Subject: 200 W servo motor for our drives

Hello,

We sell servo drives and cables to builders of small robots and machine tools, mostly through our web shop. We now need an AC servo motor to go with them, 100,000 a year.

It must give 200 W: 0.637 N m continuously at 3,000 rpm, in 40 °C air on a 250 x 250 x 6 mm plate. Peak torque is 2.23 N m, top speed 6,000 rpm. Our 200 V three-phase drive gives 1.6 A rated, 5.8 A peak. The motor must creep smoothly. No holding brake is needed. The shaft carries 245 N radially, 25 mm from the flange, and 74 N of thrust, for 15,000 hours at 3,000 rpm.

It replaces motors already in machines: 60 mm square flange, spigot 50 h7 x 3 mm, four M5 bolts on a 70 mm circle, plain 14 h6 shaft ending 30 mm from the flange. There is 80 mm behind the flange and 45 mm above the shaft's axis. Mass: 0.9 kg at most.

Our cables exist. The power plug has four contacts at 3.6 mm pitch on a keyed 14.8 x 4 mm nose and enters a 17.2 x 6.4 mm opening, centred 41.8 mm behind the flange. Its M2 screws sit 35.4 mm (16.7 apart) and 42.2 mm (24.5 apart) behind the flange. The signal plug has six contacts at 2 mm pitch, a seventh for the shield, and two M2 screws. It brings 5 V, an RS-485 pair and a 3.6 V cell, which must keep whole turns counted while the machine is off.

We need IP67 with both plugs fitted, the shaft passage excepted. Motors travel singly by parcel, and bent contacts come back as returns, so none may stand proud. Failed position feedback is our other main return; our bench must be able to change it without disturbing the shaft bearings.

We assume you have what any motor works has: machining, grinding, moulding, presses, winding, castings, forgings, extrusions, sheet metal, gear cutting, electronics, heat treatment and coating, and suppliers for the rest.

Regards

The designer's answer:

**A 245 N pull on a 14 mm shaft**

The flange, spigot, bolts and shaft end are given, so I start with what holds the shaft. The pull acts 25 mm in front of the flange. With bearing centres 5.8 and 45 mm behind it, the front bearing takes 245 x 70 / 39.2 = 438 N and the rear one 193 N.

A 6202 (7.65 kN) in front lives (7,650 / 438)³ million turns, over 29,000 h at 3,000 rpm. With the thrust and a 53 N preload the equivalent load is 0.56 x 438 + 1.9 x 127 = 487 N, and the life about 20,000 h. A 6002 has the same bore and is 3 mm smaller outside, but at some 5.85 kN it would reach only about 10,000 h. The rear 6000 is loaded far less.

The front outer ring is locked by a dished spring steel retainer. The rear one floats in its seat against a spacer and a wave washer, so heat cannot jam the pair. An O-ring in the seat keeps it from creeping round. Bending in the C45 shaft is highest under the front bearing: 245 x 30.8 / 331 mm³ = 23 N/mm², or some 50 with the press fit's notch, where C45 endures about 250.

**Torque from 16.8 mm of steel**

A smaller motor with a 3:1 gear would have to turn at 18,000 rpm for the 6,000 asked, and its play would lie between load and sensor. I drive the shaft directly, with permanent magnets.

Peak torque means 2.23 / 0.0175 = 127 N at a 35 mm bore, or 0.07 N/mm² over a length of 16.8 mm. Twelve slots and ten poles allow one coil on each tooth, with short end turns. This pairing cogs every 6 degrees, so I split the magnets into two rows set 3 degrees apart, and the main ripple of one row opposes the other's.

A one-piece stator would need a winding needle to pass between the coils. Finished neighbours lie only 0.56 mm apart, and the wire is already 0.39 mm over its enamel. So the stator is twelve separate teeth, each wound in the open with 104 turns, then laser welded into a ring. Each tooth has 48 sheets of 0.35 mm electrical steel. That is 576 a motor, too many to handle loose, so half-shears lock them into stacks inside the progressive die.

The insulators need wall thickness where the slot needs copper. At each end of a stack, five sheets have slots 0.85 mm larger, and 0.8 mm skirts sit in that step. This narrows the tooth from 5 to 3.3 mm in ten sheets of 48, about 7% of its steel, which I accept for the coil space.

At 1.6 A I estimate 0.70 N m, and at 5.8 A 2.34 N m, before friction and end leakage. The first figure implies 0.70 / 1.6 x 628 / √3 = 159 V between lines at 6,000 rpm, before the winding's own drop.

Heat is the harder limit. The 0.355 mm wire carries 16 A/mm². Copper alone loses 3 x 1.6² x 3.9 ohm = 30 W cold, and I expect some 47 W hot with the iron. I therefore cast coils, ring board and phase joints in filled epoxy, which leads the heat to the frame. The estimate is 70 K of rise on the customer's plate.

The frame's 55.00 mm bore is shrunk over a 55.08 mm stator. At 150 °C it opens by about 0.16 mm and drops on. Nearly half the grip is left at 100 °C, and a dowel fixes the angle.

Each magnet weighs 1.32 g and pulls outwards with 8 N at 6,000 rpm. Its glued seat is about 66 mm², so the bond sees little over 0.1 N/mm². A 0.15 mm glass band holds the magnets as well and leaves 0.4 mm of air.

**Castings round given holes**

Front plate, frame and rear bracket are A380 die castings. At this volume the dies pay, and cutting is left to seats, registers, joint faces, holes, the power opening and a notch in the bracket's rim. The outer walls of plate and frame carry 1 to 1.5 degrees of draft. The body's corners are cut back to a radius of about 30 mm, so that M5 heads fit behind the ears. Four M3 screws join plate and frame from the front, with their heads 0.5 mm below the flange face. The rear bearing's 193 N tips the frame on the plate with 6.5 N m, which is about 115 N on a screw even if one takes it all, against some 2,000 N of preload.

**Reading a disc across one millimetre**

A resolver needs constant excitation, which a small cell cannot keep up while the machine is off. I use a reflective glass disc, read by two opposite optical heads whose mean cancels runout. A ring magnet and two magnetic switches count turns on about 15 µA.

The disc is glued while the shaft runs, centred to 0.003 mm; on the 11 mm track radius that is about one arc minute. Between disc and board lie 2.0 mm, of which the heads take 0.9. Too many pieces add their tolerances to the remaining 1.1 mm to leave it to chance, so a shim under the brass hub, picked by gauge, sets it to 1.0 to 1.1 mm.

**Wires and water**

The ring board joins the 24 coil ends into three phases. The three phase contacts straddle pins on it and are soldered. The earth contact has its own lead to a screw in the frame. Seven thin wires run from the signal connector to a plug on the encoder board. They are glued to the cover, and long enough to be plugged before it closes.

An O-ring seals the front register, squeezed from 1.0 to 0.8 mm. One moulded gasket seals the cover and a die-cut one the signal connector. The power socket is bedded in sealant. At the shaft there is no oil seal, only a slinger collar and the bearing's own seals. Four blind holes in the spigot's face can take the pegs of an oil seal's holder.

**Putting it together, and back in**

The frame goes hot over the stator; socket, resin and rear bracket follow. The rotor is finished first, and then takes the front plate with its bearing, the collar and the rear bearing. Bearings are pressed by their inner rings, so no press force passes through the balls. This unit slides in from the front. Then come shim, hub, disc, carrier, board and cover.

To change the feedback, the bench takes out four cover screws, the plug, three board screws and the hub's set screw. Both bearings stay where they are.

**Against the brief**

- Rated 0.637 N m at 40 °C: to be tested. Torque has about 10% in hand before friction and end leakage; the heat is an estimate.
- Peak 2.23 N m: to be tested, with only 5% in hand before the same losses. These must be worked out first, and the stack lengthened if they take more.
- 6,000 rpm on 200 V: to be tested; 159 V estimated, to which the drop over resistance and inductance must first be added.
- Smooth creeping: to be tested.
- 15,000 h: met for fatigue by calculation, about 20,000 h at the front bearing, the worse one. The grease's life in a hot motor is to be tested.
- Flange, spigot, bolts, shaft and power opening: met, with 60 mm, 49.99 x 3 mm, 5.5 mm holes on 70 mm, 13.995 mm and 17.2 x 6.4 mm. The power plug's key and the signal plug's shape and height must still be asked of the buyer.
- Length behind the flange: met, 69.5 mm of 80.
- Height above the axis: met, 38.8 mm of 45 without the signal plug.
- Mass: met by estimate, 0.8 kg of 0.9.
- IP67 except at the shaft: to be tested.
- Turns counted from the cell: to be tested.
- No proud contacts: met. The signal contacts end 0.8 mm below their rim, and the longest power contact 0.7 mm below the frame's top.
- Feedback changed without touching the bearings: met. A new disc must have its shim gauged and be centred, though, and a new disc or board needs its zero set and its error table stored against a master encoder. Whether the bench can have that rig is a question to the buyer.

Other weak spots stay open. The full thrust towards the back exceeds the preload, so the shaft can shift by the front bearing's play, up to 0.14 mm, and close the read gap by as much. A wave washer of over 74 N would stop that, but the front bearing's life must then be worked out again. The power socket is cast in and is changed only with the stator; the buyer must say whether that will do. The encoder board may reach 96 °C by estimate. That leaves its 105 °C parts only 9 K, so they must become 125 °C grades. The read gap must still be held against the optical heads' data sheet.

design.py (build123d, millimetres) builds the pieces and their assembly, and ends with product, the parts list, where each made piece names the folder of its shop programs. Its other words: bodies: what moves as one, the first standing still; joins: how the copies of a body hold; joints: a tree, each at 0 in the pose drawn; flexible: thin and springy; order: each copy with the way it comes from, and how far; show: about six seconds of the product at work; stands: false if it is held, hung or bolted down; mounted: what a wall, door or bench holds; in_place: wound, tied or threaded where it sits; carries: the load of its use; yearly: how many are made in a year; spec: the ratings, loads, sizes and flows of such a product; drives: what moves each axis; tools: tool points with their payload; harnesses: wires and cables with their ends, holds and runs, cut to length. Part 1 of 2:

FILE: design.py
"""AC servo motor: 60 mm flange, 200 W, 200 V, 12 slots and 10 poles, optical serial encoder, no brake."""
from math import cos, radians, sin, sqrt, tan

from build123d import *


# The pieces are drawn as seen from behind: z runs back from the flange face along the shaft, y is up.

# ---- Flange and body
SIDE, CORNER_R, EAR_T = 60, 5, 6
SPIGOT_D, SPIGOT_H = 49.99, 3  # servo flange 60: spigot 50 h7
MOUNT_PCD, MOUNT_D = 70, 5.5  # servo flange 60: four M5 bolts
FLAT_W, WAIST_R, WAIST_BLEND, EDGE_R = 38, 29.9, 4, 1
PLATE_END, FRAME_PARTING, FRAME_END, COVER_END, CROWN_END = 11.5, 31.8, 51.2, 67.3, 69.5
PLATE_DRAFT, FRAME_DRAFT, CORE_DRAFT, DRAFT = 1.5, 1, 3.5, 1
STOCK, LEAD_IN = 0.5, 0.3  # machining stock on castings; chamfer of seats and spigots
MOULD_PLAY = 0.2  # clearance of moulded fits
PITCH = {2: 0.4, 2.5: 0.45, 3: 0.5}  # ISO metric coarse threads
CLEAR = {2: 2.2, 2.5: 2.7, 3: 3.2}  # ISO 273 clearance holes, fine series
DRILL_POINT, TAP_RUNOUT = 140, 2  # degrees; pitches of core hole under a blind thread

# ---- Front plate
BODY_SCREW, BODY_THREAD = (26.7, 16.2), 7.5
POCKET_W, POCKET_DEPTH, WASHER_T = 6.5, 4, 0.5
RECESS_D, RECESS_FLOOR, THROAT_D = 25.4, -1.2, 22
SPIGOT_PCD, SPIGOT_HOLE_D = 37, 2.5
SPIGOT_HOLE_DEPTH = 2.5
# Bearing 6202, C 7.65 kN: the rated radial load puts 438 N on it, for 29,000 h at 3,000 rpm, or 20,000 h with the full thrust too
FRONT_BEARING, FRONT_SPLIT_D, FRONT_BEARING_Z = (15, 35, 11), 21.4, 0.3
FRONT_BEARING_END = FRONT_BEARING_Z + FRONT_BEARING[2]
RETAINER_D, RETAINER_BORE, RETAINER_T, RETAINER_DISH, RETAINER_PCD = 51, 30.6, 1, 1.2, 44.4
RETAINER_Z = FRONT_BEARING_END - RETAINER_DISH
RETAINER_THREAD, RETAINER_HOLE_D, COUNTERSINK_D = 5.5, 2.4, 3.8
BOSS_END = RETAINER_Z - 0.15  # the retainer nips an outer ring that is as much as 0.12 narrow
BORE_D, REGISTER_D, REGISTER_BORE, REGISTER_END = 55, 54.97, 52.8, 14.5
PLATE_REGISTER_D = 54.99  # closer than the rear bracket's, as the stator's grip widens this end of the frame by 0.03
SEAL_CORD, SEAL_BORE, SEAL_DEPTH = 1, 56.6, 1.3  # O-ring 55 x 1

# ---- Stator
SLOTS, SHEETS, SHEET_T, STACK_Z = 12, 48, 0.35, 16.1
STACK_L = SHEETS * SHEET_T
STACK_MIDDLE, STACK_END = STACK_Z + STACK_L / 2, STACK_Z + STACK_L
SHRINK_GRIP = 0.08  # the frame goes on at 150 C; half of the grip is left at 100 C, and holds over 20 N m
STATOR_D, STATOR_BORE, SHOULDER_D, SHOULDER_END = BORE_D + SHRINK_GRIP, 35, 54.2, 39.8
TOOTH_W, SHOE_W, SHOE_EDGE, SLOT_IN, SLOT_OUT = 5, 7, 17.7, 18.3, 24.4
RIB_AT, RIB_R, BACK_GROOVE_W, BACK_GROOVE_FLOOR, WELD_RELIEF = 26.5, 0.45, 2.7, 26.3, 0.15
DOWEL_D, DOWEL_HOLE_D, DOWEL_L, DOWEL_IN, DOWEL_Z = 2.5, 2.48, 3, 26.5, 17.5  # in the frame's underside; it clocks the stator
INTERLOCK_D, INTERLOCK_H, TOOTH_INTERLOCKS = 1, 0.2, [(0, 19.2), (0, 24.8)]  # half-shears that lock each sheet into the next
INTERLOCK_GRIP = 0.02  # their die is this much larger than their punch, and so the peg than the pit
END_SHEETS, END_STEP, SHOE_STEP = 5, 0.85, 0.4  # at both ends of a stack the slots are this much larger, for the insulators' skirts
SKIRT_T, SKIRT_L, CAP_T, CHEEK_W, CHEEK_H, INNER_CHEEK_H = END_STEP - 0.05, END_SHEETS * SHEET_T - 0.05, 0.8, 8.2, 4, 3
FRONT_CHEEK_R, REAR_CHEEK_R, POST_H, POST_W = 25.9, 26.25, 2.6, 1.8
LINER_T, LINER_OVERHANG, LINER_LAP, LINER_GAP = 0.13, 0.3, 2, 0.02
COIL_IN, COIL_OUT, END_TURN = SLOT_IN + LINER_T, SLOT_OUT - LINER_T, 2.8
TURNS, WIRE_D = 104, 0.355  # eight layers, at 0.39 over the enamel
TERMINAL_R, TERMINAL_D, TERMINAL_L, TERMINAL_FOOT = 25.4, 0.6, 4.5, 1
RING_D, RING_BORE, RING_T, COIL_HOLE_D, LINK_HOLE_D = 53.6, 36.2, 1, 0.9, 1
RING_Z = STACK_END + CHEEK_H
LINK_D, LINK_L, LINK_Y, LINK_Z = 0.8, 6, 20, RING_Z - 0.2  # three pins on the ring board, which the phase contacts straddle
RESIN_BORE, RESIN_Z, RESIN_END, RESIN_NOSE_R = 35.2, 11.5, 39.4, 26.05

# ---- Rotor
SHAFT_D, SHAFT_TIP, SHAFT_STEP, ROOT_R = 13.995, -30, -2, 1.5  # shaft end 14 h6
CENTRE_D, CENTRE_PILOT, CENTRE_DEPTH = 2.65, 1.25, 2.8  # centre hole DIN 332 A 1.25
COLLAR_D, COLLAR_BORE, COLLAR_Z = 19.6, 14.97, SHAFT_STEP
BEARING_GRIP, PRESS_GRIP = 0.01, 0.04  # interference on the diameter
ABUTMENT_D, CORE_SEAT_D, REAR_ABUTMENT_D, NECK_D = 19.2, 16, 13, 9
STUB_D, STUB_PLAY, STUB_FLAT, STUB_Z, SHAFT_END = 6, 0.008, 2.6, 53.6, 60
KEY_W, KEY_FLOOR = 4, 6.8
POLES, ROW_SKEW, MAGNETIC_GAP = 10, 3, 0.55
MAGNET_T, MAGNET_EDGE, MAGNET_SPAN, BAND_T = 3, 1.2, 33, 0.15
CORE_D = STATOR_BORE - 2 * (MAGNETIC_GAP + MAGNET_T)
MAGNET_L = STACK_L / 2 - 0.2  # the rows meet in the middle and stay clear of both balance plates
CORE_INTERLOCK_R = 10.5
BALANCE_D, BALANCE_T = 32, 3

# ---- Back of the frame and rear bracket
LUG_Z, LEDGE_Z, LUG_AT, LUG_R, SOCKET_PAD = 40.8, 47.2, 23, 3, 20.9
BRACKET_ANGLES, EARTH_ANGLE, EARTH_LUG_T = (35, 145, 270), -20, 0.8  # unevenly spaced, so that the bracket fits one way
EARTH_AT, LOCK_WASHER_T = 22, 0.4
BRACKET_WEB, BRACKET_END, BRACKET_SEAT, COUNTERBORE_D = 51, 53.7, 50, 6
REAR_BEARING, REAR_SPLIT_D, REAR_BEARING_Z = (10, 26, 8), 15.1, 41  # bearing 6000
REAR_SEAT_D, REAR_BOSS_Z, BRACKET_BORE = 26.006, 40.6, 10  # seat 26 H6
CREEP_GROOVE_D, CREEP_GROOVE_W, CREEP_RING_Z = 27.65, 1.3, 47  # an O-ring 26 x 1 keeps the floating outer ring from creeping round
SPACER_Z, SPACER_T, SPACER_D, SPACER_BORE = REAR_BEARING_Z + REAR_BEARING[2], 1, 25.8, 21
SPACER_FLAT = SPACER_D / 2 - 0.6  # a flat on the rim keeps the gate's vestige off the seat
WAVE_H, WAVE_T, WAVE_PRELOAD = 1.2, 0.4, 0.8  # about 53 N on the bearings, once their play and width tolerance are taken up
REAR_SEAT_END = SPACER_Z + SPACER_T + WAVE_H

# ---- Power socket
WINDOW_L, WINDOW_W, WINDOW_R, WINDOW_Z = 17.2, 6.4, 1.3, 41.8
PLUG_HOLES = [(side * x, z, depth) for x, z, depth in ((8.35, 35.4, 2.2), (12.25, 42.2, 3.5)) for side in (-1, 1)]
SOCKET_TOP_R, EARTH_TIP = 28.4, 29.1
SOCKET_SEAT, SOCKET_FLOOR_T, SOCKET_WALL, SEALANT_T = 21.7, 1.8, 0.9, MOULD_PLAY
CONTACT_W, CONTACT_T, CONTACT_TAIL, PHASE_TIP, CONTACT_PITCH = 1, 0.6, 2.8, 27.3, 3.6
FORK_W, FORK_SLOT, FORK_DEPTH = 2.2, LINK_D + 0.1, 1.7
CONTACT_X = {net: (k - 1.5) * CONTACT_PITCH for k, net in enumerate(("U", "V", "W", "PE"))}

# ---- Encoder
SHIM_D, SHIM_T = 12, 0.5  # shim rings DIN 988 between the stub's shoulder and the hub set the read gap; 0.1 to 0.9 as gauged
HUB_Z = STUB_Z + SHIM_T
HUB_D, HUB_FLANGE_D, HUB_FLANGE_T, HUB_END, SET_SCREW_Z = 12, 15.6, 0.8, HUB_Z + 7.3, HUB_Z + 2.1
DISC_Z, DISC_D, DISC_BORE, DISC_T, TRACK_R = HUB_Z + 5, 26, 8, 1, 11
HUB_PILOT_D = DISC_BORE - 0.1  # room to centre the code track on the running shaft, to 0.003, before its glue is cured
TURN_MAGNET_D, TURN_MAGNET_T, TURN_SENSOR_R = 12, 1, 8.6
CARRIER_Z, CARRIER_D, CARRIER_WALL, CARRIER_ARCH, CARRIER_PLAY = 52.7, 39, 2, 5, 0.1
CARRIER_AT, CARRIER_ANGLES, CARRIER_BOSS_Z = 17, (90, 215, 325), 48.4  # unevenly spaced, so that the carrier fits one way
PEG_AT, PEG_ANGLES, PEG_D = 18.2, (115, 305), 1.4
BOARD_Z, BOARD_D, BOARD_T = 62.1, 41, 1

# ---- Cover and encoder connector
COVER_SCREW, NOTCH_Z, NOTCH_CORNER, FOOT_EDGE, GAP = (26.3, -15.9), 58.5, (22.8, -12.6), -13.3, 1
COVER_INSET, COVER_WALL, COVER_BACK_T, CROWN_D, COVER_THREAD = 0.35, 2.2, 1.9, 49, 6.5
GASKET_INSET, GASKET_WEB, BEAD_W, BEAD_H = 1.4, 0.7, 0.9, 1.25 * GAP
COVER_KEY_X, COVER_KEY_Z, COVER_KEY_W, KEY_NOTCH_W = -26.2, 52.5, 1.1, 2.5  # a rib that enters the bracket's rim one way only
KEY_NOTCH_X, KEY_NOTCH_Z = COVER_KEY_X - 0.4, COVER_KEY_Z - 0.3
PLUG_X, PLUG_Z, PEDESTAL_TOP, PEDESTAL = -9.1, 59, 33, (18.2, 15.4, 2.5)
PLUG_L, PLUG_W, PLUG_H, PLUG_FLANGE_T, PLUG_NOTCH_R = 16, 13.6, 5.8, 0.9, 2.05
PLUG_SCREWS, PLUG_INSERTS = [(-6, 4.8), (6, -4.8)], [(5.7, 4.5), (-5.7, -4.5)]
PLUG_MOUTH, MOUTH_Y, PLUG_WALL, PIN_ROW, PIN_PITCH, PIN_TIP = (13.8, 6.8), 1.5, 0.85, 0.7, 2, 5
PLUG_FLOOR_T, PLUG_GASKET_T, INSERT_D, INSERT_L = 2, 1.5, 3, 3
PLUG_BED = 0.8 * PLUG_GASKET_T
WELL = (PLUG_L - 2.4, PLUG_W - 3.6, 1, 3)  # the wires' way through the pedestal
PIN_W, PIN_T, PIN_TAIL = 0.6, 0.5, 2
SIGNALS = ("+5V", "GND", "BAT+", "BAT-", "PS", "PS_N", "FG")
PINS = [((2.5 - k) * PIN_PITCH, PIN_ROW) for k in range(6)] + [(5.9, -0.8)]

MOTOR = Plane(origin=(0, 0, SIDE / 2), x_dir=(-1, 0, 0), z_dir=(0, 1, 0)).location


def polar(radius, angle):
    return radius * cos(radians(angle)), radius * sin(radians(angle))


def pinwheel(point):
    """A point and its three copies, a quarter turn apart."""
    x, y = point
    return [(x, y), (-y, x), (-x, -y), (y, -x)]


MOUNT_HOLES = pinwheel(polar(MOUNT_PCD / 2, 45))
SPIGOT_HOLES = pinwheel(polar(SPIGOT_PCD / 2, 45))
RETAINER_HOLES = pinwheel((RETAINER_PCD / 2, 0))
CORE_INTERLOCKS = pinwheel(polar(CORE_INTERLOCK_R, 45))
BRACKET_HOLES = [polar(LUG_AT, angle) for angle in BRACKET_ANGLES]
CARRIER_HOLES = [polar(CARRIER_AT, angle) for angle in CARRIER_ANGLES]
PEGS = [polar(PEG_AT, angle) for angle in PEG_ANGLES]
EARTH_HOLE = polar(EARTH_AT, EARTH_ANGLE)


def station(z):
    """The plane across the motor at z."""
    return Plane.XY.offset(z)


def level(y, x=0, z=0):
    """The level plane at height y; its own y points to the shaft end."""
    return Plane(origin=(x, y, z), x_dir=(1, 0, 0), z_dir=(0, 1, 0))


def half_section(*points):
    """A sketch of (radius, z) corners, to be revolved about z."""
    with BuildSketch(Plane.XZ) as section:
        Polygon(*points, align=None)
    return section.sketch


def annulus(outside, bore):
    with BuildSketch() as ring:
        Circle(outside / 2)
        Circle(bore / 2, mode=Mode.SUBTRACT)
    return ring.sketch


def body_section(inset=0):
    """Four flats, with the corners cut back for the mounting bolts."""
    side, flat, waist = SIDE - 2 * inset, FLAT_W - 2 * inset, WAIST_R - inset
    with BuildSketch() as section:
        RectangleRounded(side, flat, EDGE_R)
        RectangleRounded(flat, side, EDGE_R)
        Circle(waist)
        fillet([v for v in section.vertices() if abs(Vector(v).length - waist) < 0.01], WAIST_BLEND + inset)
    return section.sketch


def drafted(sketch, amount, angle):
    """An extrusion whose walls lean in by angle."""
    face = sketch.face()
    along = face.normal_at() * (1 if amount > 0 else -1)
    with BuildPart() as prism:
        extrude(sketch, amount)
        draft([wall for wall in prism.faces() if abs(wall.normal_at().dot(along)) < 0.5], Plane(face.center(), z_dir=along), angle)
    return prism.part


def drill_tip(d):
    return d / 2 / tan(radians(DRILL_POINT / 2))


def tapped_hole(d, depth):
    """The room of a countersunk blind thread, from z = 0 down."""
    core, floor = d - PITCH[d], -depth - TAP_RUNOUT * PITCH[d]
    with BuildPart() as hole:
        revolve(half_section((0, 0.2), (d / 2 + 0.4, 0.2), (d / 2, -0.2), (d / 2, -depth), (core / 2, -depth),
                             (core / 2, floor), (0, floor - drill_tip(core))), Axis.Z)
    return hole.part


def frame_top(z):
    """Height of the frame's drafted top face."""
    return SIDE / 2 - abs(z - FRAME_PARTING) * tan(radians(FRAME_DRAFT))


# ================================================================ Housing
def screw_pockets():
    """The four pockets of the body screws, open to the flange's edges."""
    with BuildPart() as pockets:
        with BuildSketch(station(-STOCK)):
            with PolarLocations(0, 4), Locations((BODY_SCREW[0] + 4, BODY_SCREW[1])):
                SlotCenterToCenter(8, POCKET_W + 0.3)
        extrude(amount=POCKET_DEPTH + STOCK, taper=CORE_DRAFT)
    return pockets.part


def ear_blend():
    """The blend from the back of the ears into the body."""
    with BuildPart() as blend:
        with BuildSketch(station(-STOCK)):
            Rectangle(SIDE, SIDE)
        extrude(amount=PLATE_END, taper=PLATE_DRAFT)
        add(drafted(station(EAR_T) * body_section(-0.3), 0.7, 45), mode=Mode.INTERSECT)
    return blend.part


def plate_trough():
    """A cored trough between two of the retainer's screws."""
    with BuildPart() as trough:
        with BuildSketch(station(BOSS_END + STOCK), mode=Mode.PRIVATE) as mouth:
            with BuildLine(mode=Mode.PRIVATE):
                middle = CenterArc((0, 0), 23.4, 12, 66)
            SlotArc(middle, 4.6)
        add(drafted(mouth.sketch, -5, CORE_DRAFT))
        fillet(trough.edges().group_by(Axis.Z)[0], 1)
    return trough.part


def front_plate_casting():
    spigot, register, inner, seat = SPIGOT_D / 2, PLATE_REGISTER_D / 2, REGISTER_BORE / 2, FRONT_BEARING[1] / 2
    back, boss, lip = REGISTER_END + STOCK, BOSS_END + STOCK, FRONT_BEARING_Z + 0.3
    with BuildPart() as plate:
        with BuildSketch(station(-STOCK)):
            RectangleRounded(SIDE, SIDE, CORNER_R)
        extrude(amount=EAR_T + STOCK, taper=PLATE_DRAFT)
        add(drafted(station(-STOCK) * body_section(), PLATE_END + 2 * STOCK, PLATE_DRAFT))
        add(ear_blend())
        revolve(half_section((0, -SPIGOT_H), (spigot + 0.35, -SPIGOT_H), (spigot + 0.5, -STOCK - 0.5), (spigot + 0.65, -STOCK - 0.15), (spigot + 1, -STOCK), (0, -STOCK)), Axis.Z)
        revolve(half_section((0, PLATE_END), (register + 0.55, PLATE_END), (register + 0.35, back), (0, back)), Axis.Z)
        # Room for the end turns, and four troughs round the bearing boss
        revolve(inside([(inner, back), (inner - 0.2, boss + 0.4), (inner - 0.6, boss)]), Axis.Z, mode=Mode.SUBTRACT)
        with PolarLocations(0, 4):
            add(plate_trough(), mode=Mode.SUBTRACT)
        revolve(half_section((0, boss), (seat - 0.3, boss), (seat - 0.8, lip + 0.7), (seat - 1, lip + 0.2), (seat - 1.5, lip),
                             (THROAT_D / 2 - 0.3, lip), (THROAT_D / 2 - 0.6, -SPIGOT_H), (0, -SPIGOT_H)), Axis.Z, mode=Mode.SUBTRACT)
        add(screw_pockets(), mode=Mode.SUBTRACT)
    return plate.part


# Turned outlines as (radius, z), each in the order in which a tool meets it
PLATE_FRONT = [(SPIGOT_D / 2 - LEAD_IN, -SPIGOT_H), (SPIGOT_D / 2, LEAD_IN - SPIGOT_H), (SPIGOT_D / 2, 0), (41, 0)]
PLATE_RECESS = [(RECESS_D / 2 + LEAD_IN, -SPIGOT_H), (RECESS_D / 2, LEAD_IN - SPIGOT_H), (RECESS_D / 2, RECESS_FLOOR), (10, RECESS_FLOOR)]
PLATE_BACK = [(PLATE_REGISTER_D / 2 - LEAD_IN, REGISTER_END), (PLATE_REGISTER_D / 2, REGISTER_END - 0.7), (PLATE_REGISTER_D / 2, PLATE_END), (36, PLATE_END)]
PLATE_SEAT = [(FRONT_BEARING[1] / 2 + LEAD_IN, BOSS_END), (FRONT_BEARING[1] / 2, BOSS_END - LEAD_IN), (FRONT_BEARING[1] / 2, FRONT_BEARING_Z),
              (RETAINER_BORE / 2, FRONT_BEARING_Z), (RETAINER_BORE / 2 - 0.3, 0), (THROAT_D / 2, 0), (THROAT_D / 2, -SPIGOT_H - 0.5), (10, -SPIGOT_H - 0.5)]


def inside(outline):
    """The section between a bored outline and the axis."""
    return half_section((0, outline[0][1]), *outline, (0, outline[-1][1]))


def outside(outline):
    """The section beyond a turned outline."""
    return half_section(*outline, (outline[-1][0], outline[0][1]))


def make_front_plate():
    with BuildPart() as plate:
        add(front_plate_casting())
        split(bisect_by=station(REGISTER_END), keep=Keep.BOTTOM)
        for section in (outside(PLATE_FRONT), outside(PLATE_BACK), inside(PLATE_RECESS), inside(PLATE_SEAT)):
            revolve(section, Axis.Z, mode=Mode.SUBTRACT)
        with BuildSketch(station(BOSS_END)):
            Circle(RETAINER_D / 2 + LEAD_IN)
        extrude(amount=1, mode=Mode.SUBTRACT)
        with Locations(Rot(180, 0, 0)), Locations(*MOUNT_HOLES):
            CounterSinkHole(MOUNT_D / 2, MOUNT_D / 2 + LEAD_IN, counter_sink_angle=90)
        with Locations(*pinwheel(BODY_SCREW)):
            Hole(CLEAR[3] / 2)
        with Locations(Pos(0, 0, -SPIGOT_H) * Rot(180, 0, 0)), Locations(*SPIGOT_HOLES):
            CounterSinkHole(SPIGOT_HOLE_D / 2, SPIGOT_HOLE_D / 2 + LEAD_IN, SPIGOT_HOLE_DEPTH, counter_sink_angle=90)
        with Locations(station(BOSS_END)), Locations(*RETAINER_HOLES):
            add(tapped_hole(2, RETAINER_THREAD), mode=Mode.SUBTRACT)
    return plate.part


def window_core():
    with BuildSketch(level(SIDE / 2, z=WINDOW_Z)) as mouth:
        RectangleRounded(WINDOW_L - 0.6, WINDOW_W - 0.6, 1.5)
    return drafted(mouth.sketch, -10, 3)


def frame_casting():
    bore, front, back = BORE_D / 2, PLATE_END - STOCK, FRAME_END + STOCK
    with BuildPart() as frame:
        for end in (front, back):
            add(drafted(station(FRAME_PARTING) * body_section(), end - FRAME_PARTING, FRAME_DRAFT))
        revolve(inside([(bore - 0.3, front), (bore - 1.2, LUG_Z)]), Axis.Z, mode=Mode.SUBTRACT)
        revolve(inside([(bore - 0.3, back), (bore - 0.55, LEDGE_Z + 2 * STOCK), (bore - 0.9, LEDGE_Z + STOCK)]), Axis.Z, mode=Mode.SUBTRACT)
        # Lugs for the rear bracket and the earth screw, and a pad under the power socket
        with BuildSketch(station(LEDGE_Z + STOCK), mode=Mode.PRIVATE) as room:
            Circle(bore - 1)
            for radius, angle in [(LUG_AT, angle) for angle in BRACKET_ANGLES] + [(EARTH_AT, EARTH_ANGLE)]:
                with PolarLocations(radius + 4, 1, angle):
                    SlotCenterToCenter(8, 2 * LUG_R, mode=Mode.SUBTRACT)
            with Locations((0, SOCKET_PAD)):
                Rectangle(SIDE, 10, align=(Align.CENTER, Align.MIN), mode=Mode.SUBTRACT)
            fillet([v for v in room.vertices() if Vector(v).length > bore - 1.01 and abs(v.Y) > 0.01], 1.3)
        add(drafted(room.sketch, LUG_Z - LEDGE_Z - STOCK, CORE_DRAFT), mode=Mode.SUBTRACT)
        add(window_core(), mode=Mode.SUBTRACT)
    return frame.part


FRAME_BORE = [(SEAL_BORE / 2 + 0.15, PLATE_END), (SEAL_BORE / 2, PLATE_END + LEAD_IN), (SEAL_BORE / 2, PLATE_END + SEAL_DEPTH),
              (BORE_D / 2 + LEAD_IN, PLATE_END + SEAL_DEPTH), (BORE_D / 2, PLATE_END + SEAL_DEPTH + LEAD_IN), (BORE_D / 2, STACK_END),
              (SHOULDER_D / 2, STACK_END), (SHOULDER_D / 2, SHOULDER_END), (26, SHOULDER_END)]
FRAME_STEP = [(BORE_D / 2 + LEAD_IN, FRAME_END), (BORE_D / 2, FRAME_END - LEAD_IN), (BORE_D / 2, LEDGE_Z), (18, LEDGE_Z)]


def make_frame():
    with BuildPart() as frame:
        add(frame_casting())
        split(bisect_by=station(PLATE_END), keep=Keep.TOP)
        split(bisect_by=station(FRAME_END), keep=Keep.BOTTOM)
        for outline in (FRAME_BORE, FRAME_STEP):
            revolve(inside(outline), Axis.Z, mode=Mode.SUBTRACT)
        with BuildSketch(level(SOCKET_SEAT, z=WINDOW_Z)):
            RectangleRounded(WINDOW_L, WINDOW_W, WINDOW_R)
        extrude(amount=10, mode=Mode.SUBTRACT)
        with Locations(station(PLATE_END)), Locations(*pinwheel(BODY_SCREW)):
            add(tapped_hole(3, BODY_THREAD), rotation=(180, 0, 0), mode=Mode.SUBTRACT)
        with Locations(station(FRAME_END)), Locations(*pinwheel(COVER_SCREW)):
            add(tapped_hole(3, COVER_THREAD), mode=Mode.SUBTRACT)
        with Locations(*BRACKET_HOLES, EARTH_HOLE):
            Hole(3 / 2, FRAME_END)
        for x, z, depth in PLUG_HOLES:
            with Locations(level(frame_top(z), x, z)):
                add(tapped_hole(2, depth), mode=Mode.SUBTRACT)
        # The stator's dowel is pressed in with sealant
        with BuildSketch(level(-SIDE / 2, z=DOWEL_Z)):
            Circle(DOWEL_HOLE_D / 2)
        extrude(amount=DOWEL_L, mode=Mode.SUBTRACT)
    return frame.part


BRACKET_DISH = [(CARRIER_D / 2 - 0.4, CARRIER_Z + 0.3), (CARRIER_D / 2 - 0.25, BRACKET_END + 0.3)]  # the encoder's seat as cast


def rear_bracket_casting():
    rim, seat = REGISTER_D / 2, REAR_SEAT_D / 2
    nose, foot, back, floor = REAR_BOSS_Z - STOCK, LEDGE_Z - STOCK, BRACKET_END + 0.3, REAR_SEAT_END - STOCK
    with BuildPart() as bracket:
        revolve(half_section((4.4, CARRIER_Z + 0.3), *BRACKET_DISH, (rim + 0.6, back), (rim + 0.3, foot), (rim - 1.6, foot), (rim - 1.9, BRACKET_WEB - 0.5),
                             (rim - 2.4, BRACKET_WEB), (seat + 3.3, BRACKET_WEB), (seat + 2.6, BRACKET_WEB - 0.7), (seat + 2, nose),
                             (seat - 0.3, nose), (seat - 0.85, floor - 0.7), (seat - 1.05, floor - 0.2), (seat - 1.55, floor), (4.7, floor)), Axis.Z)
        for holes, radius, end in ((BRACKET_HOLES, 4.15, foot), (CARRIER_HOLES, 2.15, CARRIER_BOSS_Z)):
            with Locations(station(end)), Locations(*holes):
                Cone(radius, radius + (BRACKET_WEB - end) * tan(radians(CORE_DRAFT)), BRACKET_WEB - end, align=(Align.CENTER, Align.CENTER, Align.MIN))
    return bracket.part


BRACKET_SEAT_BORE = [(REAR_SEAT_D / 2 + LEAD_IN, REAR_BOSS_Z), (REAR_SEAT_D / 2, REAR_BOSS_Z + LEAD_IN), (REAR_SEAT_D / 2, REAR_SEAT_END),
                     (BRACKET_BORE / 2, REAR_SEAT_END), (BRACKET_BORE / 2, BRACKET_END + 0.8), (4.3, BRACKET_END + 0.8)]
BRACKET_RIM = [(REGISTER_D / 2 - LEAD_IN, LEDGE_Z), (REGISTER_D / 2, LEDGE_Z + LEAD_IN), (REGISTER_D / 2, BRACKET_END), (29, BRACKET_END)]
BRACKET_PILOT = [(CARRIER_D / 2 + 0.2, BRACKET_END), (CARRIER_D / 2, BRACKET_END - 0.2), (CARRIER_D / 2, CARRIER_Z), (4, CARRIER_Z)]


def make_rear_bracket():
    with BuildPart() as bracket:
        add(rear_bracket_casting())
        split(bisect_by=station(REAR_BOSS_Z), keep=Keep.TOP)
        split(bisect_by=station(BRACKET_END), keep=Keep.BOTTOM)
        extrude(station(LEDGE_Z) * annulus(SIDE, 36), -1, mode=Mode.SUBTRACT)
        for section in (inside(BRACKET_SEAT_BORE), outside(BRACKET_RIM), inside(BRACKET_PILOT)):
            revolve(section, Axis.Z, mode=Mode.SUBTRACT)
        with Locations(station(CREEP_RING_Z)):
            Cylinder(CREEP_GROOVE_D / 2, CREEP_GROOVE_W, mode=Mode.SUBTRACT)
        with BuildSketch(station(KEY_NOTCH_Z)), Locations((KEY_NOTCH_X - 2, 0)):
            SlotCenterToCenter(4, KEY_NOTCH_W)
        extrude(amount=BRACKET_END - KEY_NOTCH_Z, mode=Mode.SUBTRACT)
        with Locations(station(BRACKET_END)):
            with Locations(*BRACKET_HOLES):
                CounterBoreHole(CLEAR[3] / 2, COUNTERBORE_D / 2, BRACKET_END - BRACKET_SEAT)
            with Locations(*CARRIER_HOLES):
                Hole(2 / 2)
    return bracket.part


def make_bearing_retainer():
    """Dished over the outer ring, so that its rim and screws lie clear of the end turns."""
    bore, crown, rim = RETAINER_BORE / 2, FRONT_BEARING[1] / 2, RETAINER_D / 2
    underside = [(bore, RETAINER_DISH), (crown, RETAINER_DISH), (crown + RETAINER_DISH, 0), (rim, 0)]
    with BuildPart() as retainer:
        revolve(half_section(*underside, *[(r, z + RETAINER_T) for r, z in reversed(underside)]), Axis.Z)
        with Locations(station(RETAINER_T)), Locations(*RETAINER_HOLES):
            CounterSinkHole(RETAINER_HOLE_D / 2, COUNTERSINK_D / 2, counter_sink_angle=90)
    return retainer.part


def make_bearing_spacer():
    with BuildPart() as spacer:
        extrude(annulus(SPACER_D, SPACER_BORE), SPACER_T)
        split(bisect_by=level(SPACER_FLAT), keep=Keep.BOTTOM)
    return spacer.part


# ================================================================ Rotor
ROOT_RISE = (FRONT_BEARING[0] + BEARING_GRIP - SHAFT_D) / 2
ROOT_Z = SHAFT_STEP - sqrt(ROOT_RISE * (2 * ROOT_R - ROOT_RISE))  # where the blend to the bearing seat leaves the shaft end
SHAFT_STEPS = [  # diameter, from, to
    (SHAFT_D, SHAFT_TIP, ROOT_Z),
    (FRONT_BEARING[0] + BEARING_GRIP, SHAFT_STEP, FRONT_BEARING_END),
    (ABUTMENT_D, FRONT_BEARING_END, STACK_Z - BALANCE_T),
    (CORE_SEAT_D + PRESS_GRIP, STACK_Z - BALANCE_T, STACK_END + BALANCE_T + 0.5),
    (REAR_ABUTMENT_D, STACK_END + BALANCE_T + 0.5, REAR_BEARING_Z),
    (REAR_BEARING[0] + BEARING_GRIP, REAR_BEARING_Z, SPACER_Z + 0.5),
    (NECK_D, SPACER_Z + 0.5, STUB_Z),
    (STUB_D - STUB_PLAY, STUB_Z, SHAFT_END),
]
TIP_CHAMFER, FLAT_L = 0.6, 3.6  # the flat takes the hub's set screw with any shim


def shaft_outline(steps=SHAFT_STEPS):
    """(radius, z) from the tip to the stub; each step has a lead-in at the end from which its part comes."""
    points = []
    for d, start, end in steps:
        r, edge = d / 2, TIP_CHAMFER if start == SHAFT_TIP else LEAD_IN
        if start == SHAFT_STEP:
            points += [(r, start), (r, end)]
        elif start <= FRONT_BEARING_END:
            points += [(r - edge, start), (r, start + edge), (r, end)]
        else:
            points += [(r, start), (r, end - edge), (r - edge, end)]
    return points


def make_shaft():
    cone = (CENTRE_D - CENTRE_PILOT) / 2 / tan(radians(30))
    centre = [(0, 0), (CENTRE_D / 2, 0), (CENTRE_PILOT / 2, cone), (CENTRE_PILOT / 2, CENTRE_DEPTH), (0, CENTRE_DEPTH + drill_tip(CENTRE_PILOT))]
    with BuildPart() as shaft:
        revolve(inside(shaft_outline()), Axis.Z)
        with BuildSketch(Plane.XZ):
            with BuildLine():
                blend = RadiusArc((SHAFT_D / 2, ROOT_Z), (SHAFT_D / 2 + ROOT_RISE, SHAFT_STEP), ROOT_R)
                Line(blend @ 1, blend @ 0)
            make_face()
        revolve(axis=Axis.Z, mode=Mode.SUBTRACT)
        for end, way in ((SHAFT_TIP, 1), (SHAFT_END, -1)):
            revolve(half_section(*[(r, end + way * z) for r, z in centre]), Axis.Z, mode=Mode.SUBTRACT)
        # Keyway for the laminations' tabs, and the flat for the encoder hub's set screw
        with BuildSketch(level(KEY_FLOOR, z=(STACK_Z + REAR_BEARING_Z) / 2)):
            SlotCenterToCenter(REAR_BEARING_Z - STACK_Z, KEY_W, rotation=90)
        extrude(amount=3, mode=Mode.SUBTRACT)
        with BuildSketch(level(STUB_FLAT, z=SET_SCREW_Z)):
            Rectangle(STUB_D, FLAT_L)
        extrude(amount=1, mode=Mode.SUBTRACT)
    return shaft.part


def make_slinger_collar():
    with BuildPart() as collar:
        extrude(annulus(COLLAR_D, COLLAR_BORE), FRONT_BEARING_Z - COLLAR_Z)
        chamfer(collar.edges().group_by(Axis.Z)[-1], LEAD_IN)
    return collar.part


def lamination(outline, interlocks, parting=False):
    """A sheet with a peg above and a pit below at each interlock. The last of a stack is pierced there instead, so that the next stack parts from it."""
    with BuildPart() as sheet:
        extrude(outline, SHEET_T)
        with BuildSketch(), Locations(*interlocks):
            Circle(INTERLOCK_D / 2)
        extrude(amount=SHEET_T if parting else INTERLOCK_H, mode=Mode.SUBTRACT)
        if not parting:
            with BuildSketch(station(SHEET_T)), Locations(*interlocks):
                Circle((INTERLOCK_D + INTERLOCK_GRIP) / 2)
            extrude(amount=INTERLOCK_H)
    return sheet.part


def core_outline():
    """The poles stand half the skew off the tab, so that the stack of the second row is only turned over."""
    with BuildSketch() as outline:
        Circle(CORE_D / 2)
        with PolarLocations(CORE_D / 2, POLES, 90 + 180 / POLES + ROW_SKEW / 2):
            RectangleRounded(0.9, 0.6, 0.2)
        Circle(CORE_SEAT_D / 2 + 0.04, mode=Mode.SUBTRACT)
        with Locations((0, KEY_FLOOR + 0.1)):
            RectangleRounded(KEY_W - 0.06, 3, 0.2, align=(Align.CENTER, Align.MIN))
    return outline.sketch


def make_rotor_lamination():
    return lamination(core_outline(), CORE_INTERLOCKS)


def make_rotor_parting_lamination():
    return lamination(core_outline(), CORE_INTERLOCKS, parting=True)


def make_balance_plate():
    with BuildPart() as plate:
        extrude(annulus(BALANCE_D, CORE_SEAT_D), BALANCE_T)
    return plate.part


def make_magnet():
    core, left, right = CORE_D / 2, 90 + MAGNET_SPAN / 2, 90 - MAGNET_SPAN / 2
    with BuildPart() as magnet:
        with BuildSketch():
            with BuildLine():
                seat = ThreePointArc(polar(core, left), (0, core), polar(core, right))
                crown = ThreePointArc(polar(core + MAGNET_EDGE, right), (0, core + MAGNET_T), polar(core + MAGNET_EDGE, left))
                Line(seat @ 1, crown @ 0)
                Line(crown @ 1, seat @ 0)
            make_face()
        extrude(amount=MAGNET_L, dir=(0, 0, 1))
    return magnet.part


def make_magnet_band():
    with BuildPart() as band:
        extrude(annulus(CORE_D + 2 * (MAGNET_T + BAND_T), CORE_D + 2 * MAGNET_T), STACK_L)
    return band.part


# ================================================================ Stator: one tooth, standing on +y
HALF_SLOT = 180 / SLOTS
TERMINALS = [polar(TERMINAL_R, 90 + side * HALF_SLOT / 2) for side in (-1, 1)]
LINKS = {net: (CONTACT_X[net], LINK_Y) for net in "UVW"}
BASE_UP = (Align.CENTER, Align.MIN)


def slot_side(y, gap=0):
    """The point at height y that lies gap short of the slot's middle."""
    return y * tan(radians(HALF_SLOT)) - gap / cos(radians(HALF_SLOT)), y


def tooth_outline(step=0, shoe_step=0):
    """Rib and groove locate the neighbours; the seam between them is relieved for its weld."""
    neck = TOOTH_W / 2 - step
    flank = [(SHOE_W / 2, 16), (SHOE_W / 2, SHOE_EDGE), (neck, SLOT_IN - shoe_step), (neck, SLOT_OUT + step), slot_side(SLOT_OUT + step), slot_side(SIDE / 2)]
    with BuildSketch() as outline:
        Polygon(*flank, *[(-x, y) for x, y in reversed(flank)], align=None)
        Circle(STATOR_D / 2, mode=Mode.INTERSECT)
        Circle(STATOR_BORE / 2, mode=Mode.SUBTRACT)
        with Locations(polar(RIB_AT, 90 + HALF_SLOT)):
            Circle(RIB_R - 0.02)
        with Locations(polar(RIB_AT, 90 - HALF_SLOT)):
            Circle(RIB_R, mode=Mode.SUBTRACT)
        with Locations(*[polar(STATOR_D / 2 - WELD_RELIEF + 1, 90 + side * HALF_SLOT) for side in (-1, 1)]):
            Circle(1, mode=Mode.SUBTRACT)
        with Locations((0, BACK_GROOVE_FLOOR)):
            RectangleRounded(BACK_GROOVE_W, 3, 0.2, align=BASE_UP, mode=Mode.SUBTRACT)
    return outline.sketch


def make_stator_lamination():
    return lamination(tooth_outline(), TOOTH_INTERLOCKS)


def make_stator_end_lamination():
    return lamination(tooth_outline(END_STEP, SHOE_STEP), TOOTH_INTERLOCKS)


def make_stator_parting_lamination():
    return lamination(tooth_outline(END_STEP, SHOE_STEP), TOOTH_INTERLOCKS, parting=True)


def insulator(cheek_r):
    """A cap on the tooth between two cheeks, the outer one wider than the coil. A skirt reaches into each slot, behind the liner."""
    tooth, reach = TOOTH_W / 2, slot_side(SLOT_OUT, 0.05)[0]
    with BuildPart() as cap:
        with BuildSketch(mode=Mode.PRIVATE) as inner:
            Rectangle(CHEEK_W, SLOT_IN, align=BASE_UP)
            Circle(STATOR_BORE / 2 + 0.05, mode=Mode.SUBTRACT)
        with BuildSketch(mode=Mode.PRIVATE) as outer:
            with Locations((0, SLOT_OUT)):
                Rectangle(2 * reach, 3, align=BASE_UP)
            Circle(cheek_r, mode=Mode.INTERSECT)
        add([drafted(inner.sketch, INNER_CHEEK_H, 0.6), drafted(outer.sketch, CHEEK_H, 0.6)])
        with BuildSketch(Plane.XZ.offset(-SLOT_OUT - 0.2)) as saddle:
            Rectangle(TOOTH_W, CAP_T, align=BASE_UP)
            fillet(saddle.vertices().group_by(Axis.Y)[-1], 0.5)
        extrude(amount=SLOT_OUT - SLOT_IN + 0.4)
        with BuildSketch():
            Polygon((tooth - SKIRT_T, SLOT_IN - SHOE_STEP + 0.05), (CHEEK_W / 2, SHOE_EDGE), (CHEEK_W / 2, SLOT_IN), (tooth, SLOT_IN),
                    (tooth, SLOT_OUT), (reach, SLOT_OUT), (reach, SLOT_OUT + SKIRT_T), (tooth - SKIRT_T, SLOT_OUT + SKIRT_T), align=None)
            mirror(about=Plane.YZ)
        extrude(amount=SKIRT_L, dir=(0, 0, -1))
        with Locations(*[polar(RIB_AT, 90 + side * HALF_SLOT) for side in (-1, 1)]):
            Hole(RIB_R + 0.1)
    return cap.part


def make_tooth_insulator():
    return insulator(FRONT_CHEEK_R)


def make_pin(d, length):
    """A tinned pin with a pointed tip."""
    with BuildPart() as pin:
        revolve(inside([(d / 2, 0), (d / 2, length - 0.3), (d / 2 - 0.2, length)]), Axis.Z)
    return pin.part


def terminal_pins():
    return [Pos(*xy, TERMINAL_FOOT) * make_pin(TERMINAL_D, TERMINAL_L) for xy in TERMINALS]


def make_terminal_insulator():
    """The rear insulator: the ring board lies on its outer cheek, and the coil's ends are wrapped round two pins in the cheek's notches."""
    with BuildPart() as cap:
        add(insulator(REAR_CHEEK_R))
        with BuildSketch(station(POST_H)), Locations(*TERMINALS):
            Rectangle(POST_W, 4)
        extrude(amount=CHEEK_H, mode=Mode.SUBTRACT)
        add(terminal_pins(), mode=Mode.SUBTRACT)
    return cap.part


def make_slot_liner():
    """It laps both insulators by 2. After winding, its two flaps are folded over the coil and each other, and part it from the next phase."""
    tooth, lap = TOOTH_W / 2, COIL_IN + LINER_LAP
    outer, between, inner = (LINER_GAP + k * LINER_T for k in range(3))
    with BuildPart() as liner:
        with BuildSketch():
            Polygon((tooth, SLOT_IN), slot_side(SLOT_IN, outer), slot_side(SLOT_OUT, outer), (tooth, SLOT_OUT), align=None)
            Polygon((tooth + LINER_T, COIL_IN), slot_side(COIL_IN, inner), slot_side(lap, inner), slot_side(lap, between),
                    slot_side(COIL_OUT, between), (tooth + LINER_T, COIL_OUT), align=None, mode=Mode.SUBTRACT)
        extrude(amount=STACK_L / 2 + LINER_OVERHANG, both=True)
    return liner.part


def coil_body(low, high, grow=0):
    """The outside of a coil between two heights."""
    with BuildPart() as body:
        for y in (low, high):
            half = slot_side(y, LINER_GAP + 2 * LINER_T)[0]
            build = min(half - TOOTH_W / 2 - LINER_T, END_TURN) + grow
            with BuildSketch(level(y)):
                RectangleRounded(2 * (half + grow), STACK_L + 2 * (CAP_T + build), build + 0.5)
        loft(ruled=True)
    return body.part


def make_coil():
    wrap_z, wrap_h = STACK_L / 2 + POST_H, 3 * WIRE_D
    with BuildPart() as coil:
        add(coil_body(COIL_IN, COIL_OUT))
        with BuildSketch(level(0)):
            RectangleRounded(TOOTH_W + 2 * LINER_T, STACK_L + 2 * CAP_T, 0.5)
        extrude(amount=SIDE / 2, mode=Mode.SUBTRACT)
        # Start and finish go three times round their pins
        for x, y in TERMINALS:
            with BuildSketch(level(y - TERMINAL_D / 2 - 0.1, x, wrap_z + wrap_h / 2)):
                Circle(WIRE_D / 2)
            extrude(amount=-1)
            extrude(Pos(x, y, wrap_z) * annulus(TERMINAL_D + 2 * WIRE_D, TERMINAL_D), wrap_h)
    return coil.part


def make_ring_board():
    """One notch in its rim passes the frame's dowel, so that the stator enters one way only."""
    with BuildPart() as board:
        with BuildSketch():
            add(annulus(RING_D, RING_BORE))
            with Locations((0, -BACK_GROOVE_FLOOR)):
                RectangleRounded(BACK_GROOVE_W + 0.8, 3, 0.6, align=(Align.CENTER, Align.MAX), mode=Mode.SUBTRACT)
        extrude(amount=RING_T)
        with PolarLocations(TERMINAL_R, 2 * SLOTS, HALF_SLOT / 2):
            Hole(COIL_HOLE_D / 2)
        with Locations(*LINKS.values()):
            Hole(LINK_HOLE_D / 2)
    return board.part

def make_stator_resin():
    """Filled epoxy, cast under vacuum in the frame between two plugs. It buries coils, ring board and phase joints, and leads their heat to the frame."""
    bore, nose_end = RESIN_BORE / 2, REGISTER_END + 0.4
    left, right = CONTACT_X["U"] - FORK_W / 2 - 1.2, (CONTACT_X["W"] + CONTACT_X["PE"]) / 2 + 0.3
    with BuildPart() as resin:
        revolve(half_section((bore, RESIN_Z + RETAINER_DISH), (bore + RETAINER_DISH, RESIN_Z), (RESIN_NOSE_R - 0.1, RESIN_Z), (RESIN_NOSE_R, nose_end),
                             (BORE_D / 2, nose_end), (BORE_D / 2, STACK_Z), (bore, STACK_Z)), Axis.Z)
        extrude(station(STACK_END) * annulus(SHOULDER_D, RESIN_BORE), RESIN_END - STACK_END)
        # It fills the slots' mouths, and the back grooves but the dowel's
        with BuildSketch(station(STACK_Z)):
            with PolarLocations(STATOR_BORE / 2, SLOTS, HALF_SLOT):
                Rectangle(1.5, 2)
            with PolarLocations(BACK_GROOVE_FLOOR + 1.5, SLOTS - 1, 270 + 2 * HALF_SLOT, 360 - 2 * HALF_SLOT):
                RectangleRounded(3, BACK_GROOVE_W, 0.2)
            Circle(BORE_D / 2, mode=Mode.INTERSECT)
        extrude(amount=STACK_L)
        # A block under the socket takes in the three phase joints
        with BuildSketch(level(SOCKET_SEAT, (left + right) / 2, WINDOW_Z - 0.7)):
            RectangleRounded(right - left, 6, 1.1)
        extrude(amount=-7)
        Hole(bore)
        # What soaks into the coils and liners is left out
        with BuildSketch(station(STACK_Z - LINER_OVERHANG)):
            RegularPolygon(SLOT_OUT + 0.1, SLOTS, major_radius=False, rotation=HALF_SLOT)
            RegularPolygon(SLOT_IN - 0.1, SLOTS, major_radius=False, rotation=HALF_SLOT, mode=Mode.SUBTRACT)
        extrude(amount=STACK_L + 2 * LINER_OVERHANG, mode=Mode.SUBTRACT)
        for buried in (Pos(0, 0, STACK_MIDDLE) * coil_body(SLOT_IN - 0.1, SLOT_OUT + 0.1, 0.02), Pos(0, 0, STACK_Z) * OVER * insulator(FRONT_CHEEK_R),
                       Pos(0, 0, STACK_END) * insulator(REAR_CHEEK_R), *[Pos(0, 0, STACK_END) * pin for pin in terminal_pins()]):
            with PolarLocations(0, SLOTS):
                add(buried, mode=Mode.SUBTRACT)
        extrude(station(RING_Z) * annulus(RING_D, RING_BORE), RING_T, mode=Mode.SUBTRACT)
        add([Pos(*xy, LINK_Z) * make_pin(LINK_D, LINK_L) for xy in LINKS.values()], mode=Mode.SUBTRACT)
        for buried in (make_power_socket(), *power_contacts()):
            add(level(SOCKET_SEAT, z=WINDOW_Z) * buried, mode=Mode.SUBTRACT)
    return resin.part


# ================================================================ Power socket: z is up from its seat
def contact(width, thickness, tail, tip, floor):
    """A flat pin along y, with a pointed tip and two shoulders that lie in the floor of its moulding."""
    half, shoulder = width / 2, width / 2 + 0.4
    flank = [(half, -tail), (half, floor / 2 - 0.45), (shoulder, floor / 2 - 0.45), (shoulder, floor / 2 + 0.45),
             (half, floor / 2 + 0.45), (half, tip - 0.6), (0.25, tip)]
    with BuildPart() as pin:
        with BuildSketch():
            Polygon(*flank, *[(-x, y) for x, y in reversed(flank)], align=None)
        extrude(amount=thickness / 2, both=True)
    return pin.part


def upright(x, y):
    """Where a contact stands in its moulding."""
    return Plane(origin=(x, y, 0), x_dir=(0, 1, 0), z_dir=(1, 0, 0)).location


def forked_contact(tip):
    """A blade along y. Its tail is a fork with a lead-in, and a notch in each edge anchors it in the socket's floor."""
    blade, fork, slot, middle = CONTACT_W / 2, FORK_W / 2, FORK_SLOT / 2, SOCKET_FLOOR_T / 2
    flank = [(slot, FORK_DEPTH - CONTACT_TAIL), (slot, 0.6 - CONTACT_TAIL), (slot + 0.35, -CONTACT_TAIL), (fork, -CONTACT_TAIL), (fork, middle - 0.7),
             (fork - 0.3, middle - 0.3), (fork, middle + 0.1), (fork, middle + 0.4), (blade, middle + 0.4), (blade, tip - 0.6), (0.25, tip)]
    with BuildPart() as pin:
        with BuildSketch():
            Polygon(*flank, *[(-x, y) for x, y in reversed(flank)], align=None)
        extrude(amount=CONTACT_T / 2, both=True)
    return pin.part


def make_phase_contact():
    return forked_contact(PHASE_TIP - SOCKET_SEAT)


def make_earth_contact():
    return forked_contact(EARTH_TIP - SOCKET_SEAT)


def across(net):
    """Where a power contact stands in the socket, with its fork across the motor."""
    return Pos(CONTACT_X[net], 0, 0) * Rot(90, 0, 0)


def power_contacts():
    return [across(net) * (make_earth_contact() if net == "PE" else make_phase_contact()) for net in CONTACT_X]


def make_power_socket():
    length, width, height = WINDOW_L - SEALANT_T, WINDOW_W - SEALANT_T, SOCKET_TOP_R - SOCKET_SEAT + 0.1
    with BuildPart() as socket:
        with BuildSketch():
            RectangleRounded(length, width, WINDOW_R)
        extrude(amount=height, taper=0.6)
        with BuildSketch(station(height), mode=Mode.PRIVATE) as mouth:
            RectangleRounded(length - 2 * SOCKET_WALL, width - 2 * SOCKET_WALL, 0.5)
            # A rib beside the earth contact keys the plug
            with Locations((CONTACT_PITCH, width / 2 - SOCKET_WALL)):
                Rectangle(0.9, 1.6, mode=Mode.SUBTRACT)
        add(drafted(mouth.sketch, SOCKET_FLOOR_T - height, DRAFT), mode=Mode.SUBTRACT)
        with Locations((0, 0, -SOCKET_SEAT)):
            Cylinder(SOCKET_TOP_R, WINDOW_L, rotation=(90, 0, 0), mode=Mode.INTERSECT)
        add(power_contacts(), mode=Mode.SUBTRACT)
    return socket.part


# ================================================================ Encoder
HUB_OUTLINE = [(HUB_D / 2 - LEAD_IN, HUB_Z), (HUB_D / 2, HUB_Z + LEAD_IN), (HUB_D / 2, DISC_Z - HUB_FLANGE_T), (HUB_FLANGE_D / 2, DISC_Z - HUB_FLANGE_T),
               (HUB_FLANGE_D / 2, DISC_Z), (HUB_PILOT_D / 2, DISC_Z), (HUB_PILOT_D / 2, HUB_END - LEAD_IN), (HUB_PILOT_D / 2 - LEAD_IN, HUB_END)]


def make_encoder_hub():
    with BuildPart() as hub:
        revolve(half_section(*HUB_OUTLINE, (STUB_D / 2, HUB_END), (STUB_D / 2, HUB_Z + LEAD_IN), (STUB_D / 2 + LEAD_IN, HUB_Z)), Axis.Z)
        with BuildSketch(level(0, z=SET_SCREW_Z)):
            Circle(2.5 / 2)
        extrude(amount=HUB_D, mode=Mode.SUBTRACT)
    return hub.part


def make_encoder_disc():
    with BuildPart() as disc:
        extrude(annulus(DISC_D, DISC_BORE), DISC_T)
        chamfer(disc.edges().filter_by(GeomType.CIRCLE), 0.15)
    return disc.part


def carrier_arches(reach=10):
    """The three openings between the carrier's legs."""
    with BuildPart() as arches:
        for leg, following in zip(CARRIER_ANGLES, (*CARRIER_ANGLES[1:], CARRIER_ANGLES[0] + 360)):
            with BuildSketch(Plane.YZ.rotated((0, 0, (leg + following) / 2)).offset(12)):
                Trapezoid(20, CARRIER_ARCH, 80, align=BASE_UP)
            extrude(amount=reach)
    return arches.part


def make_encoder_carrier():
    height, rim = BOARD_Z - CARRIER_Z, (CARRIER_D - CARRIER_PLAY) / 2
    lean = height * tan(radians(DRAFT))
    with BuildPart() as carrier:
        revolve(half_section((rim, 0), (rim - lean, height), (rim - lean - CARRIER_WALL, height), (rim - 2 * lean - CARRIER_WALL, 0)), Axis.Z)
        add(carrier_arches(), mode=Mode.SUBTRACT)
        with BuildSketch(), Locations(*CARRIER_HOLES):
            Circle(2.35)
        extrude(amount=height, taper=DRAFT)
        with BuildSketch(), Locations(*CARRIER_HOLES):
            Circle(CLEAR[2] / 2 + 0.1)
        extrude(amount=height, taper=0.6, mode=Mode.SUBTRACT)
        with BuildSketch(station(height)), Locations(*PEGS):
            Circle((PEG_D - CARRIER_PLAY) / 2)
        extrude(amount=BOARD_T, taper=5)
    return carrier.part


def make_encoder_board():
    with BuildPart() as board:
        with BuildSketch():
            Circle(BOARD_D / 2)
        extrude(amount=BOARD_T)
        with Locations(*CARRIER_HOLES):
            Hole(CLEAR[2] / 2)
        with Locations(*PEGS):
            Hole(PEG_D / 2)
    return board.part


# ================================================================ Cover and encoder connector
def corner_notches(x, y, radius):
    """Four quadrants in a pinwheel, the first with its corner at x, y."""
    with BuildSketch() as notches:
        with PolarLocations(0, 4), Locations((x, y)):
            RectangleRounded(16, 16, radius, align=(Align.MIN, Align.MAX))
    return notches.sketch


def cover_feet(grow=0):
    """The four feet on which the cover meets the frame."""
    with BuildSketch() as feet:
        add(corner_notches(NOTCH_CORNER[0] - 3, FOOT_EDGE + grow, 1))
        Circle(SIDE / 2 - GASKET_INSET + 0.2 - grow, mode=Mode.SUBTRACT)
    return feet.sketch


def plug_outline(length, width, radius, relief):
    """A rounded rectangle that keeps clear of the connector's two screws by relief."""
    with BuildSketch() as outline:
        RectangleRounded(length, width, radius)
        with PolarLocations(0, 2), Locations((PLUG_SCREWS[1][0] - relief, PLUG_SCREWS[1][1] + relief)):
            RectangleRounded(12, 12, relief, align=(Align.MIN, Align.MAX), mode=Mode.SUBTRACT)
    return outline.sketch


def cover_room():
    """The hollow of the cover."""
    with BuildPart() as room:
        with BuildSketch(station(FRAME_END), mode=Mode.PRIVATE) as mouth:
            add(body_section(COVER_INSET + COVER_WALL))
            add(corner_notches(NOTCH_CORNER[0] - 1.5, NOTCH_CORNER[1] + 1.5, 4.5), mode=Mode.SUBTRACT)
        add(drafted(mouth.sketch, COVER_END - COVER_BACK_T - FRAME_END, DRAFT))
        fillet(room.edges().group_by(Axis.Z)[-1], 0.6)
        revolve(inside([(BORE_D / 2 + 0.15, FRAME_END), (BORE_D / 2 + 0.1, BRACKET_END + 0.4)]), Axis.Z)
        revolve(inside([(CROWN_D / 2 - 1.2, COVER_END - COVER_BACK_T), (CROWN_D / 2 - 2.2, CROWN_END - COVER_BACK_T)]), Axis.Z)
        with BuildSketch(station(COVER_KEY_Z), mode=Mode.PRIVATE) as key, Locations((COVER_KEY_X, 0)):
            Rectangle(3, COVER_KEY_W, align=(Align.MAX, Align.CENTER))
        add(drafted(key.sketch, COVER_END - COVER_KEY_Z, -0.6), mode=Mode.SUBTRACT)
    return room.part


def pedestal_well():
    """The way of the wires through the pedestal."""
    return drafted(level(PEDESTAL_TOP, PLUG_X, PLUG_Z) * plug_outline(*WELL), -6.5, DRAFT)


def make_encoder_cover():
    top = level(PEDESTAL_TOP, PLUG_X, PLUG_Z)
    with BuildPart() as cover:
        add(drafted(station(FRAME_END) * body_section(COVER_INSET), COVER_END - FRAME_END, DRAFT))
        fillet(cover.edges().group_by(Axis.Z)[-1], 0.5)
        for notch in corner_notches(*NOTCH_CORNER, 3).faces():
            add(drafted(station(COVER_END) * notch, NOTCH_Z - COVER_END, DRAFT), mode=Mode.SUBTRACT)
        revolve(inside([(CROWN_D / 2, COVER_END), (CROWN_D / 2 - 1, CROWN_END)]), Axis.Z)
        with BuildSketch(top.offset(-5)):
            RectangleRounded(*PEDESTAL)
        extrude(amount=5, taper=DRAFT)
        fillet(cover.edges().group_by(Axis.Y)[-1], 0.3)
        add([cover_room(), pedestal_well()], mode=Mode.SUBTRACT)
        # The gasket's gap lies open between the feet, and a lip closes it along the top
        with BuildSketch(station(FRAME_END)):
            with Locations((0, 0.25 - GASKET_INSET)):
                Rectangle(SIDE, SIDE)
            add(cover_feet(), mode=Mode.SUBTRACT)
        extrude(amount=GAP, mode=Mode.SUBTRACT)
        with BuildSketch(station(FRAME_END)), Locations(*pinwheel(COVER_SCREW)):
            Circle(CLEAR[3] / 2 + 0.15)
        extrude(amount=NOTCH_Z - FRAME_END, taper=0.6, mode=Mode.SUBTRACT)
        # Bed of the connector's gasket, and pilot holes of its screws
        extrude(top * plug_outline(PLUG_L, PLUG_W - 0.4, 1.5, 1.7), -PLUG_BED, mode=Mode.SUBTRACT)
        with BuildSketch(top), Locations(*PLUG_SCREWS):
            Circle(1.7 / 2)
        extrude(amount=-4.7, taper=0.5, mode=Mode.SUBTRACT)
    return cover.part


def make_cover_gasket():
    with BuildPart() as gasket:
        with BuildSketch() as outline:
            add(body_section(GASKET_INSET))
            add(cover_feet(0.25), mode=Mode.SUBTRACT)
        extrude(amount=GASKET_WEB / 2, both=True)
        # A bead on both faces follows the cover's wall, inside the screws, and is squeezed by a fifth
        with BuildSketch():
            add(outline.sketch)
            offset(outline.sketch, -BEAD_W, mode=Mode.SUBTRACT)
        extrude(amount=BEAD_H / 2, both=True)
        Hole(BORE_D / 2)
    return gasket.part


def make_connector_gasket():
    with BuildPart() as gasket:
        with BuildSketch():
            add(plug_outline(PLUG_L - 0.2, PLUG_W - 0.6, 1.4, 1.8))
            add(plug_outline(*WELL), mode=Mode.SUBTRACT)
        extrude(amount=PLUG_GASKET_T)
    return gasket.part


def make_signal_contact():
    return contact(PIN_W, PIN_T, PIN_TAIL, PIN_TIP, PLUG_FLOOR_T)


def signal_contacts():
    return [upright(x, y) * make_signal_contact() for x, y in PINS]


def make_encoder_connector():
    with BuildPart() as connector:
        with BuildSketch() as base:
            Rectangle(PLUG_L, PLUG_W)
            fillet([v for v in base.vertices() if v.X * v.Y < 0], 2)
            fillet([v for v in base.vertices() if v.X * v.Y > 0], 0.8)
        extrude(amount=PLUG_H, taper=0.6)
        # A notch for each screw
        with BuildSketch(station(PLUG_H), mode=Mode.PRIVATE) as notches:
            with PolarLocations(0, 2), Locations((PLUG_SCREWS[0][0] + PLUG_NOTCH_R, PLUG_SCREWS[0][1] - PLUG_NOTCH_R)):
                RectangleRounded(12, 12, PLUG_NOTCH_R, align=(Align.MAX, Align.MIN))
        for notch in notches.sketch.faces():
            add(drafted(notch, PLUG_FLANGE_T - PLUG_H, 0.6), mode=Mode.SUBTRACT)
        # Behind the mouth, a shelf as thick as the floor presses on the gasket
        with BuildSketch(station(PLUG_H), mode=Mode.PRIVATE) as shelf:
            with Locations((PLUG_INSERTS[1][0] + INSERT_D / 2 + PLUG_WALL, MOUTH_Y - PLUG_MOUTH[1] / 2 - PLUG_WALL)):
                RectangleRounded(16, 12, 0.8, align=(Align.MIN, Align.MAX))
        add(drafted(shelf.sketch, PLUG_FLOOR_T - PLUG_H, 0.6), mode=Mode.SUBTRACT)
        with BuildSketch(station(PLUG_H), mode=Mode.PRIVATE) as mouth:
            with Locations((0, MOUTH_Y)):
                RectangleRounded(*PLUG_MOUTH, 0.5)
            with Locations(PLUG_SCREWS[0]):
                Circle(PLUG_NOTCH_R + PLUG_WALL, mode=Mode.SUBTRACT)
            with Locations(PLUG_INSERTS[0]):
                Circle(INSERT_D / 2 + PLUG_WALL, mode=Mode.SUBTRACT)
        add(drafted(mouth.sketch, PLUG_FLOOR_T - PLUG_H, DRAFT), mode=Mode.SUBTRACT)
        with BuildSketch(), Locations(*PLUG_SCREWS):
            Circle(CLEAR[2] / 2)
        extrude(amount=PLUG_FLANGE_T, mode=Mode.SUBTRACT)
        with BuildSketch(station(PLUG_H)), Locations(*PLUG_INSERTS):
            Circle(INSERT_D / 2)
        extrude(amount=-INSERT_L - 1, mode=Mode.SUBTRACT)
        add(signal_contacts(), mode=Mode.SUBTRACT)
    return connector.part


# ================================================================ Standard parts
def shank(d, length):
    return [(d / 2, 0.12 * d - length), (0.38 * d, -length), (0, -length)]
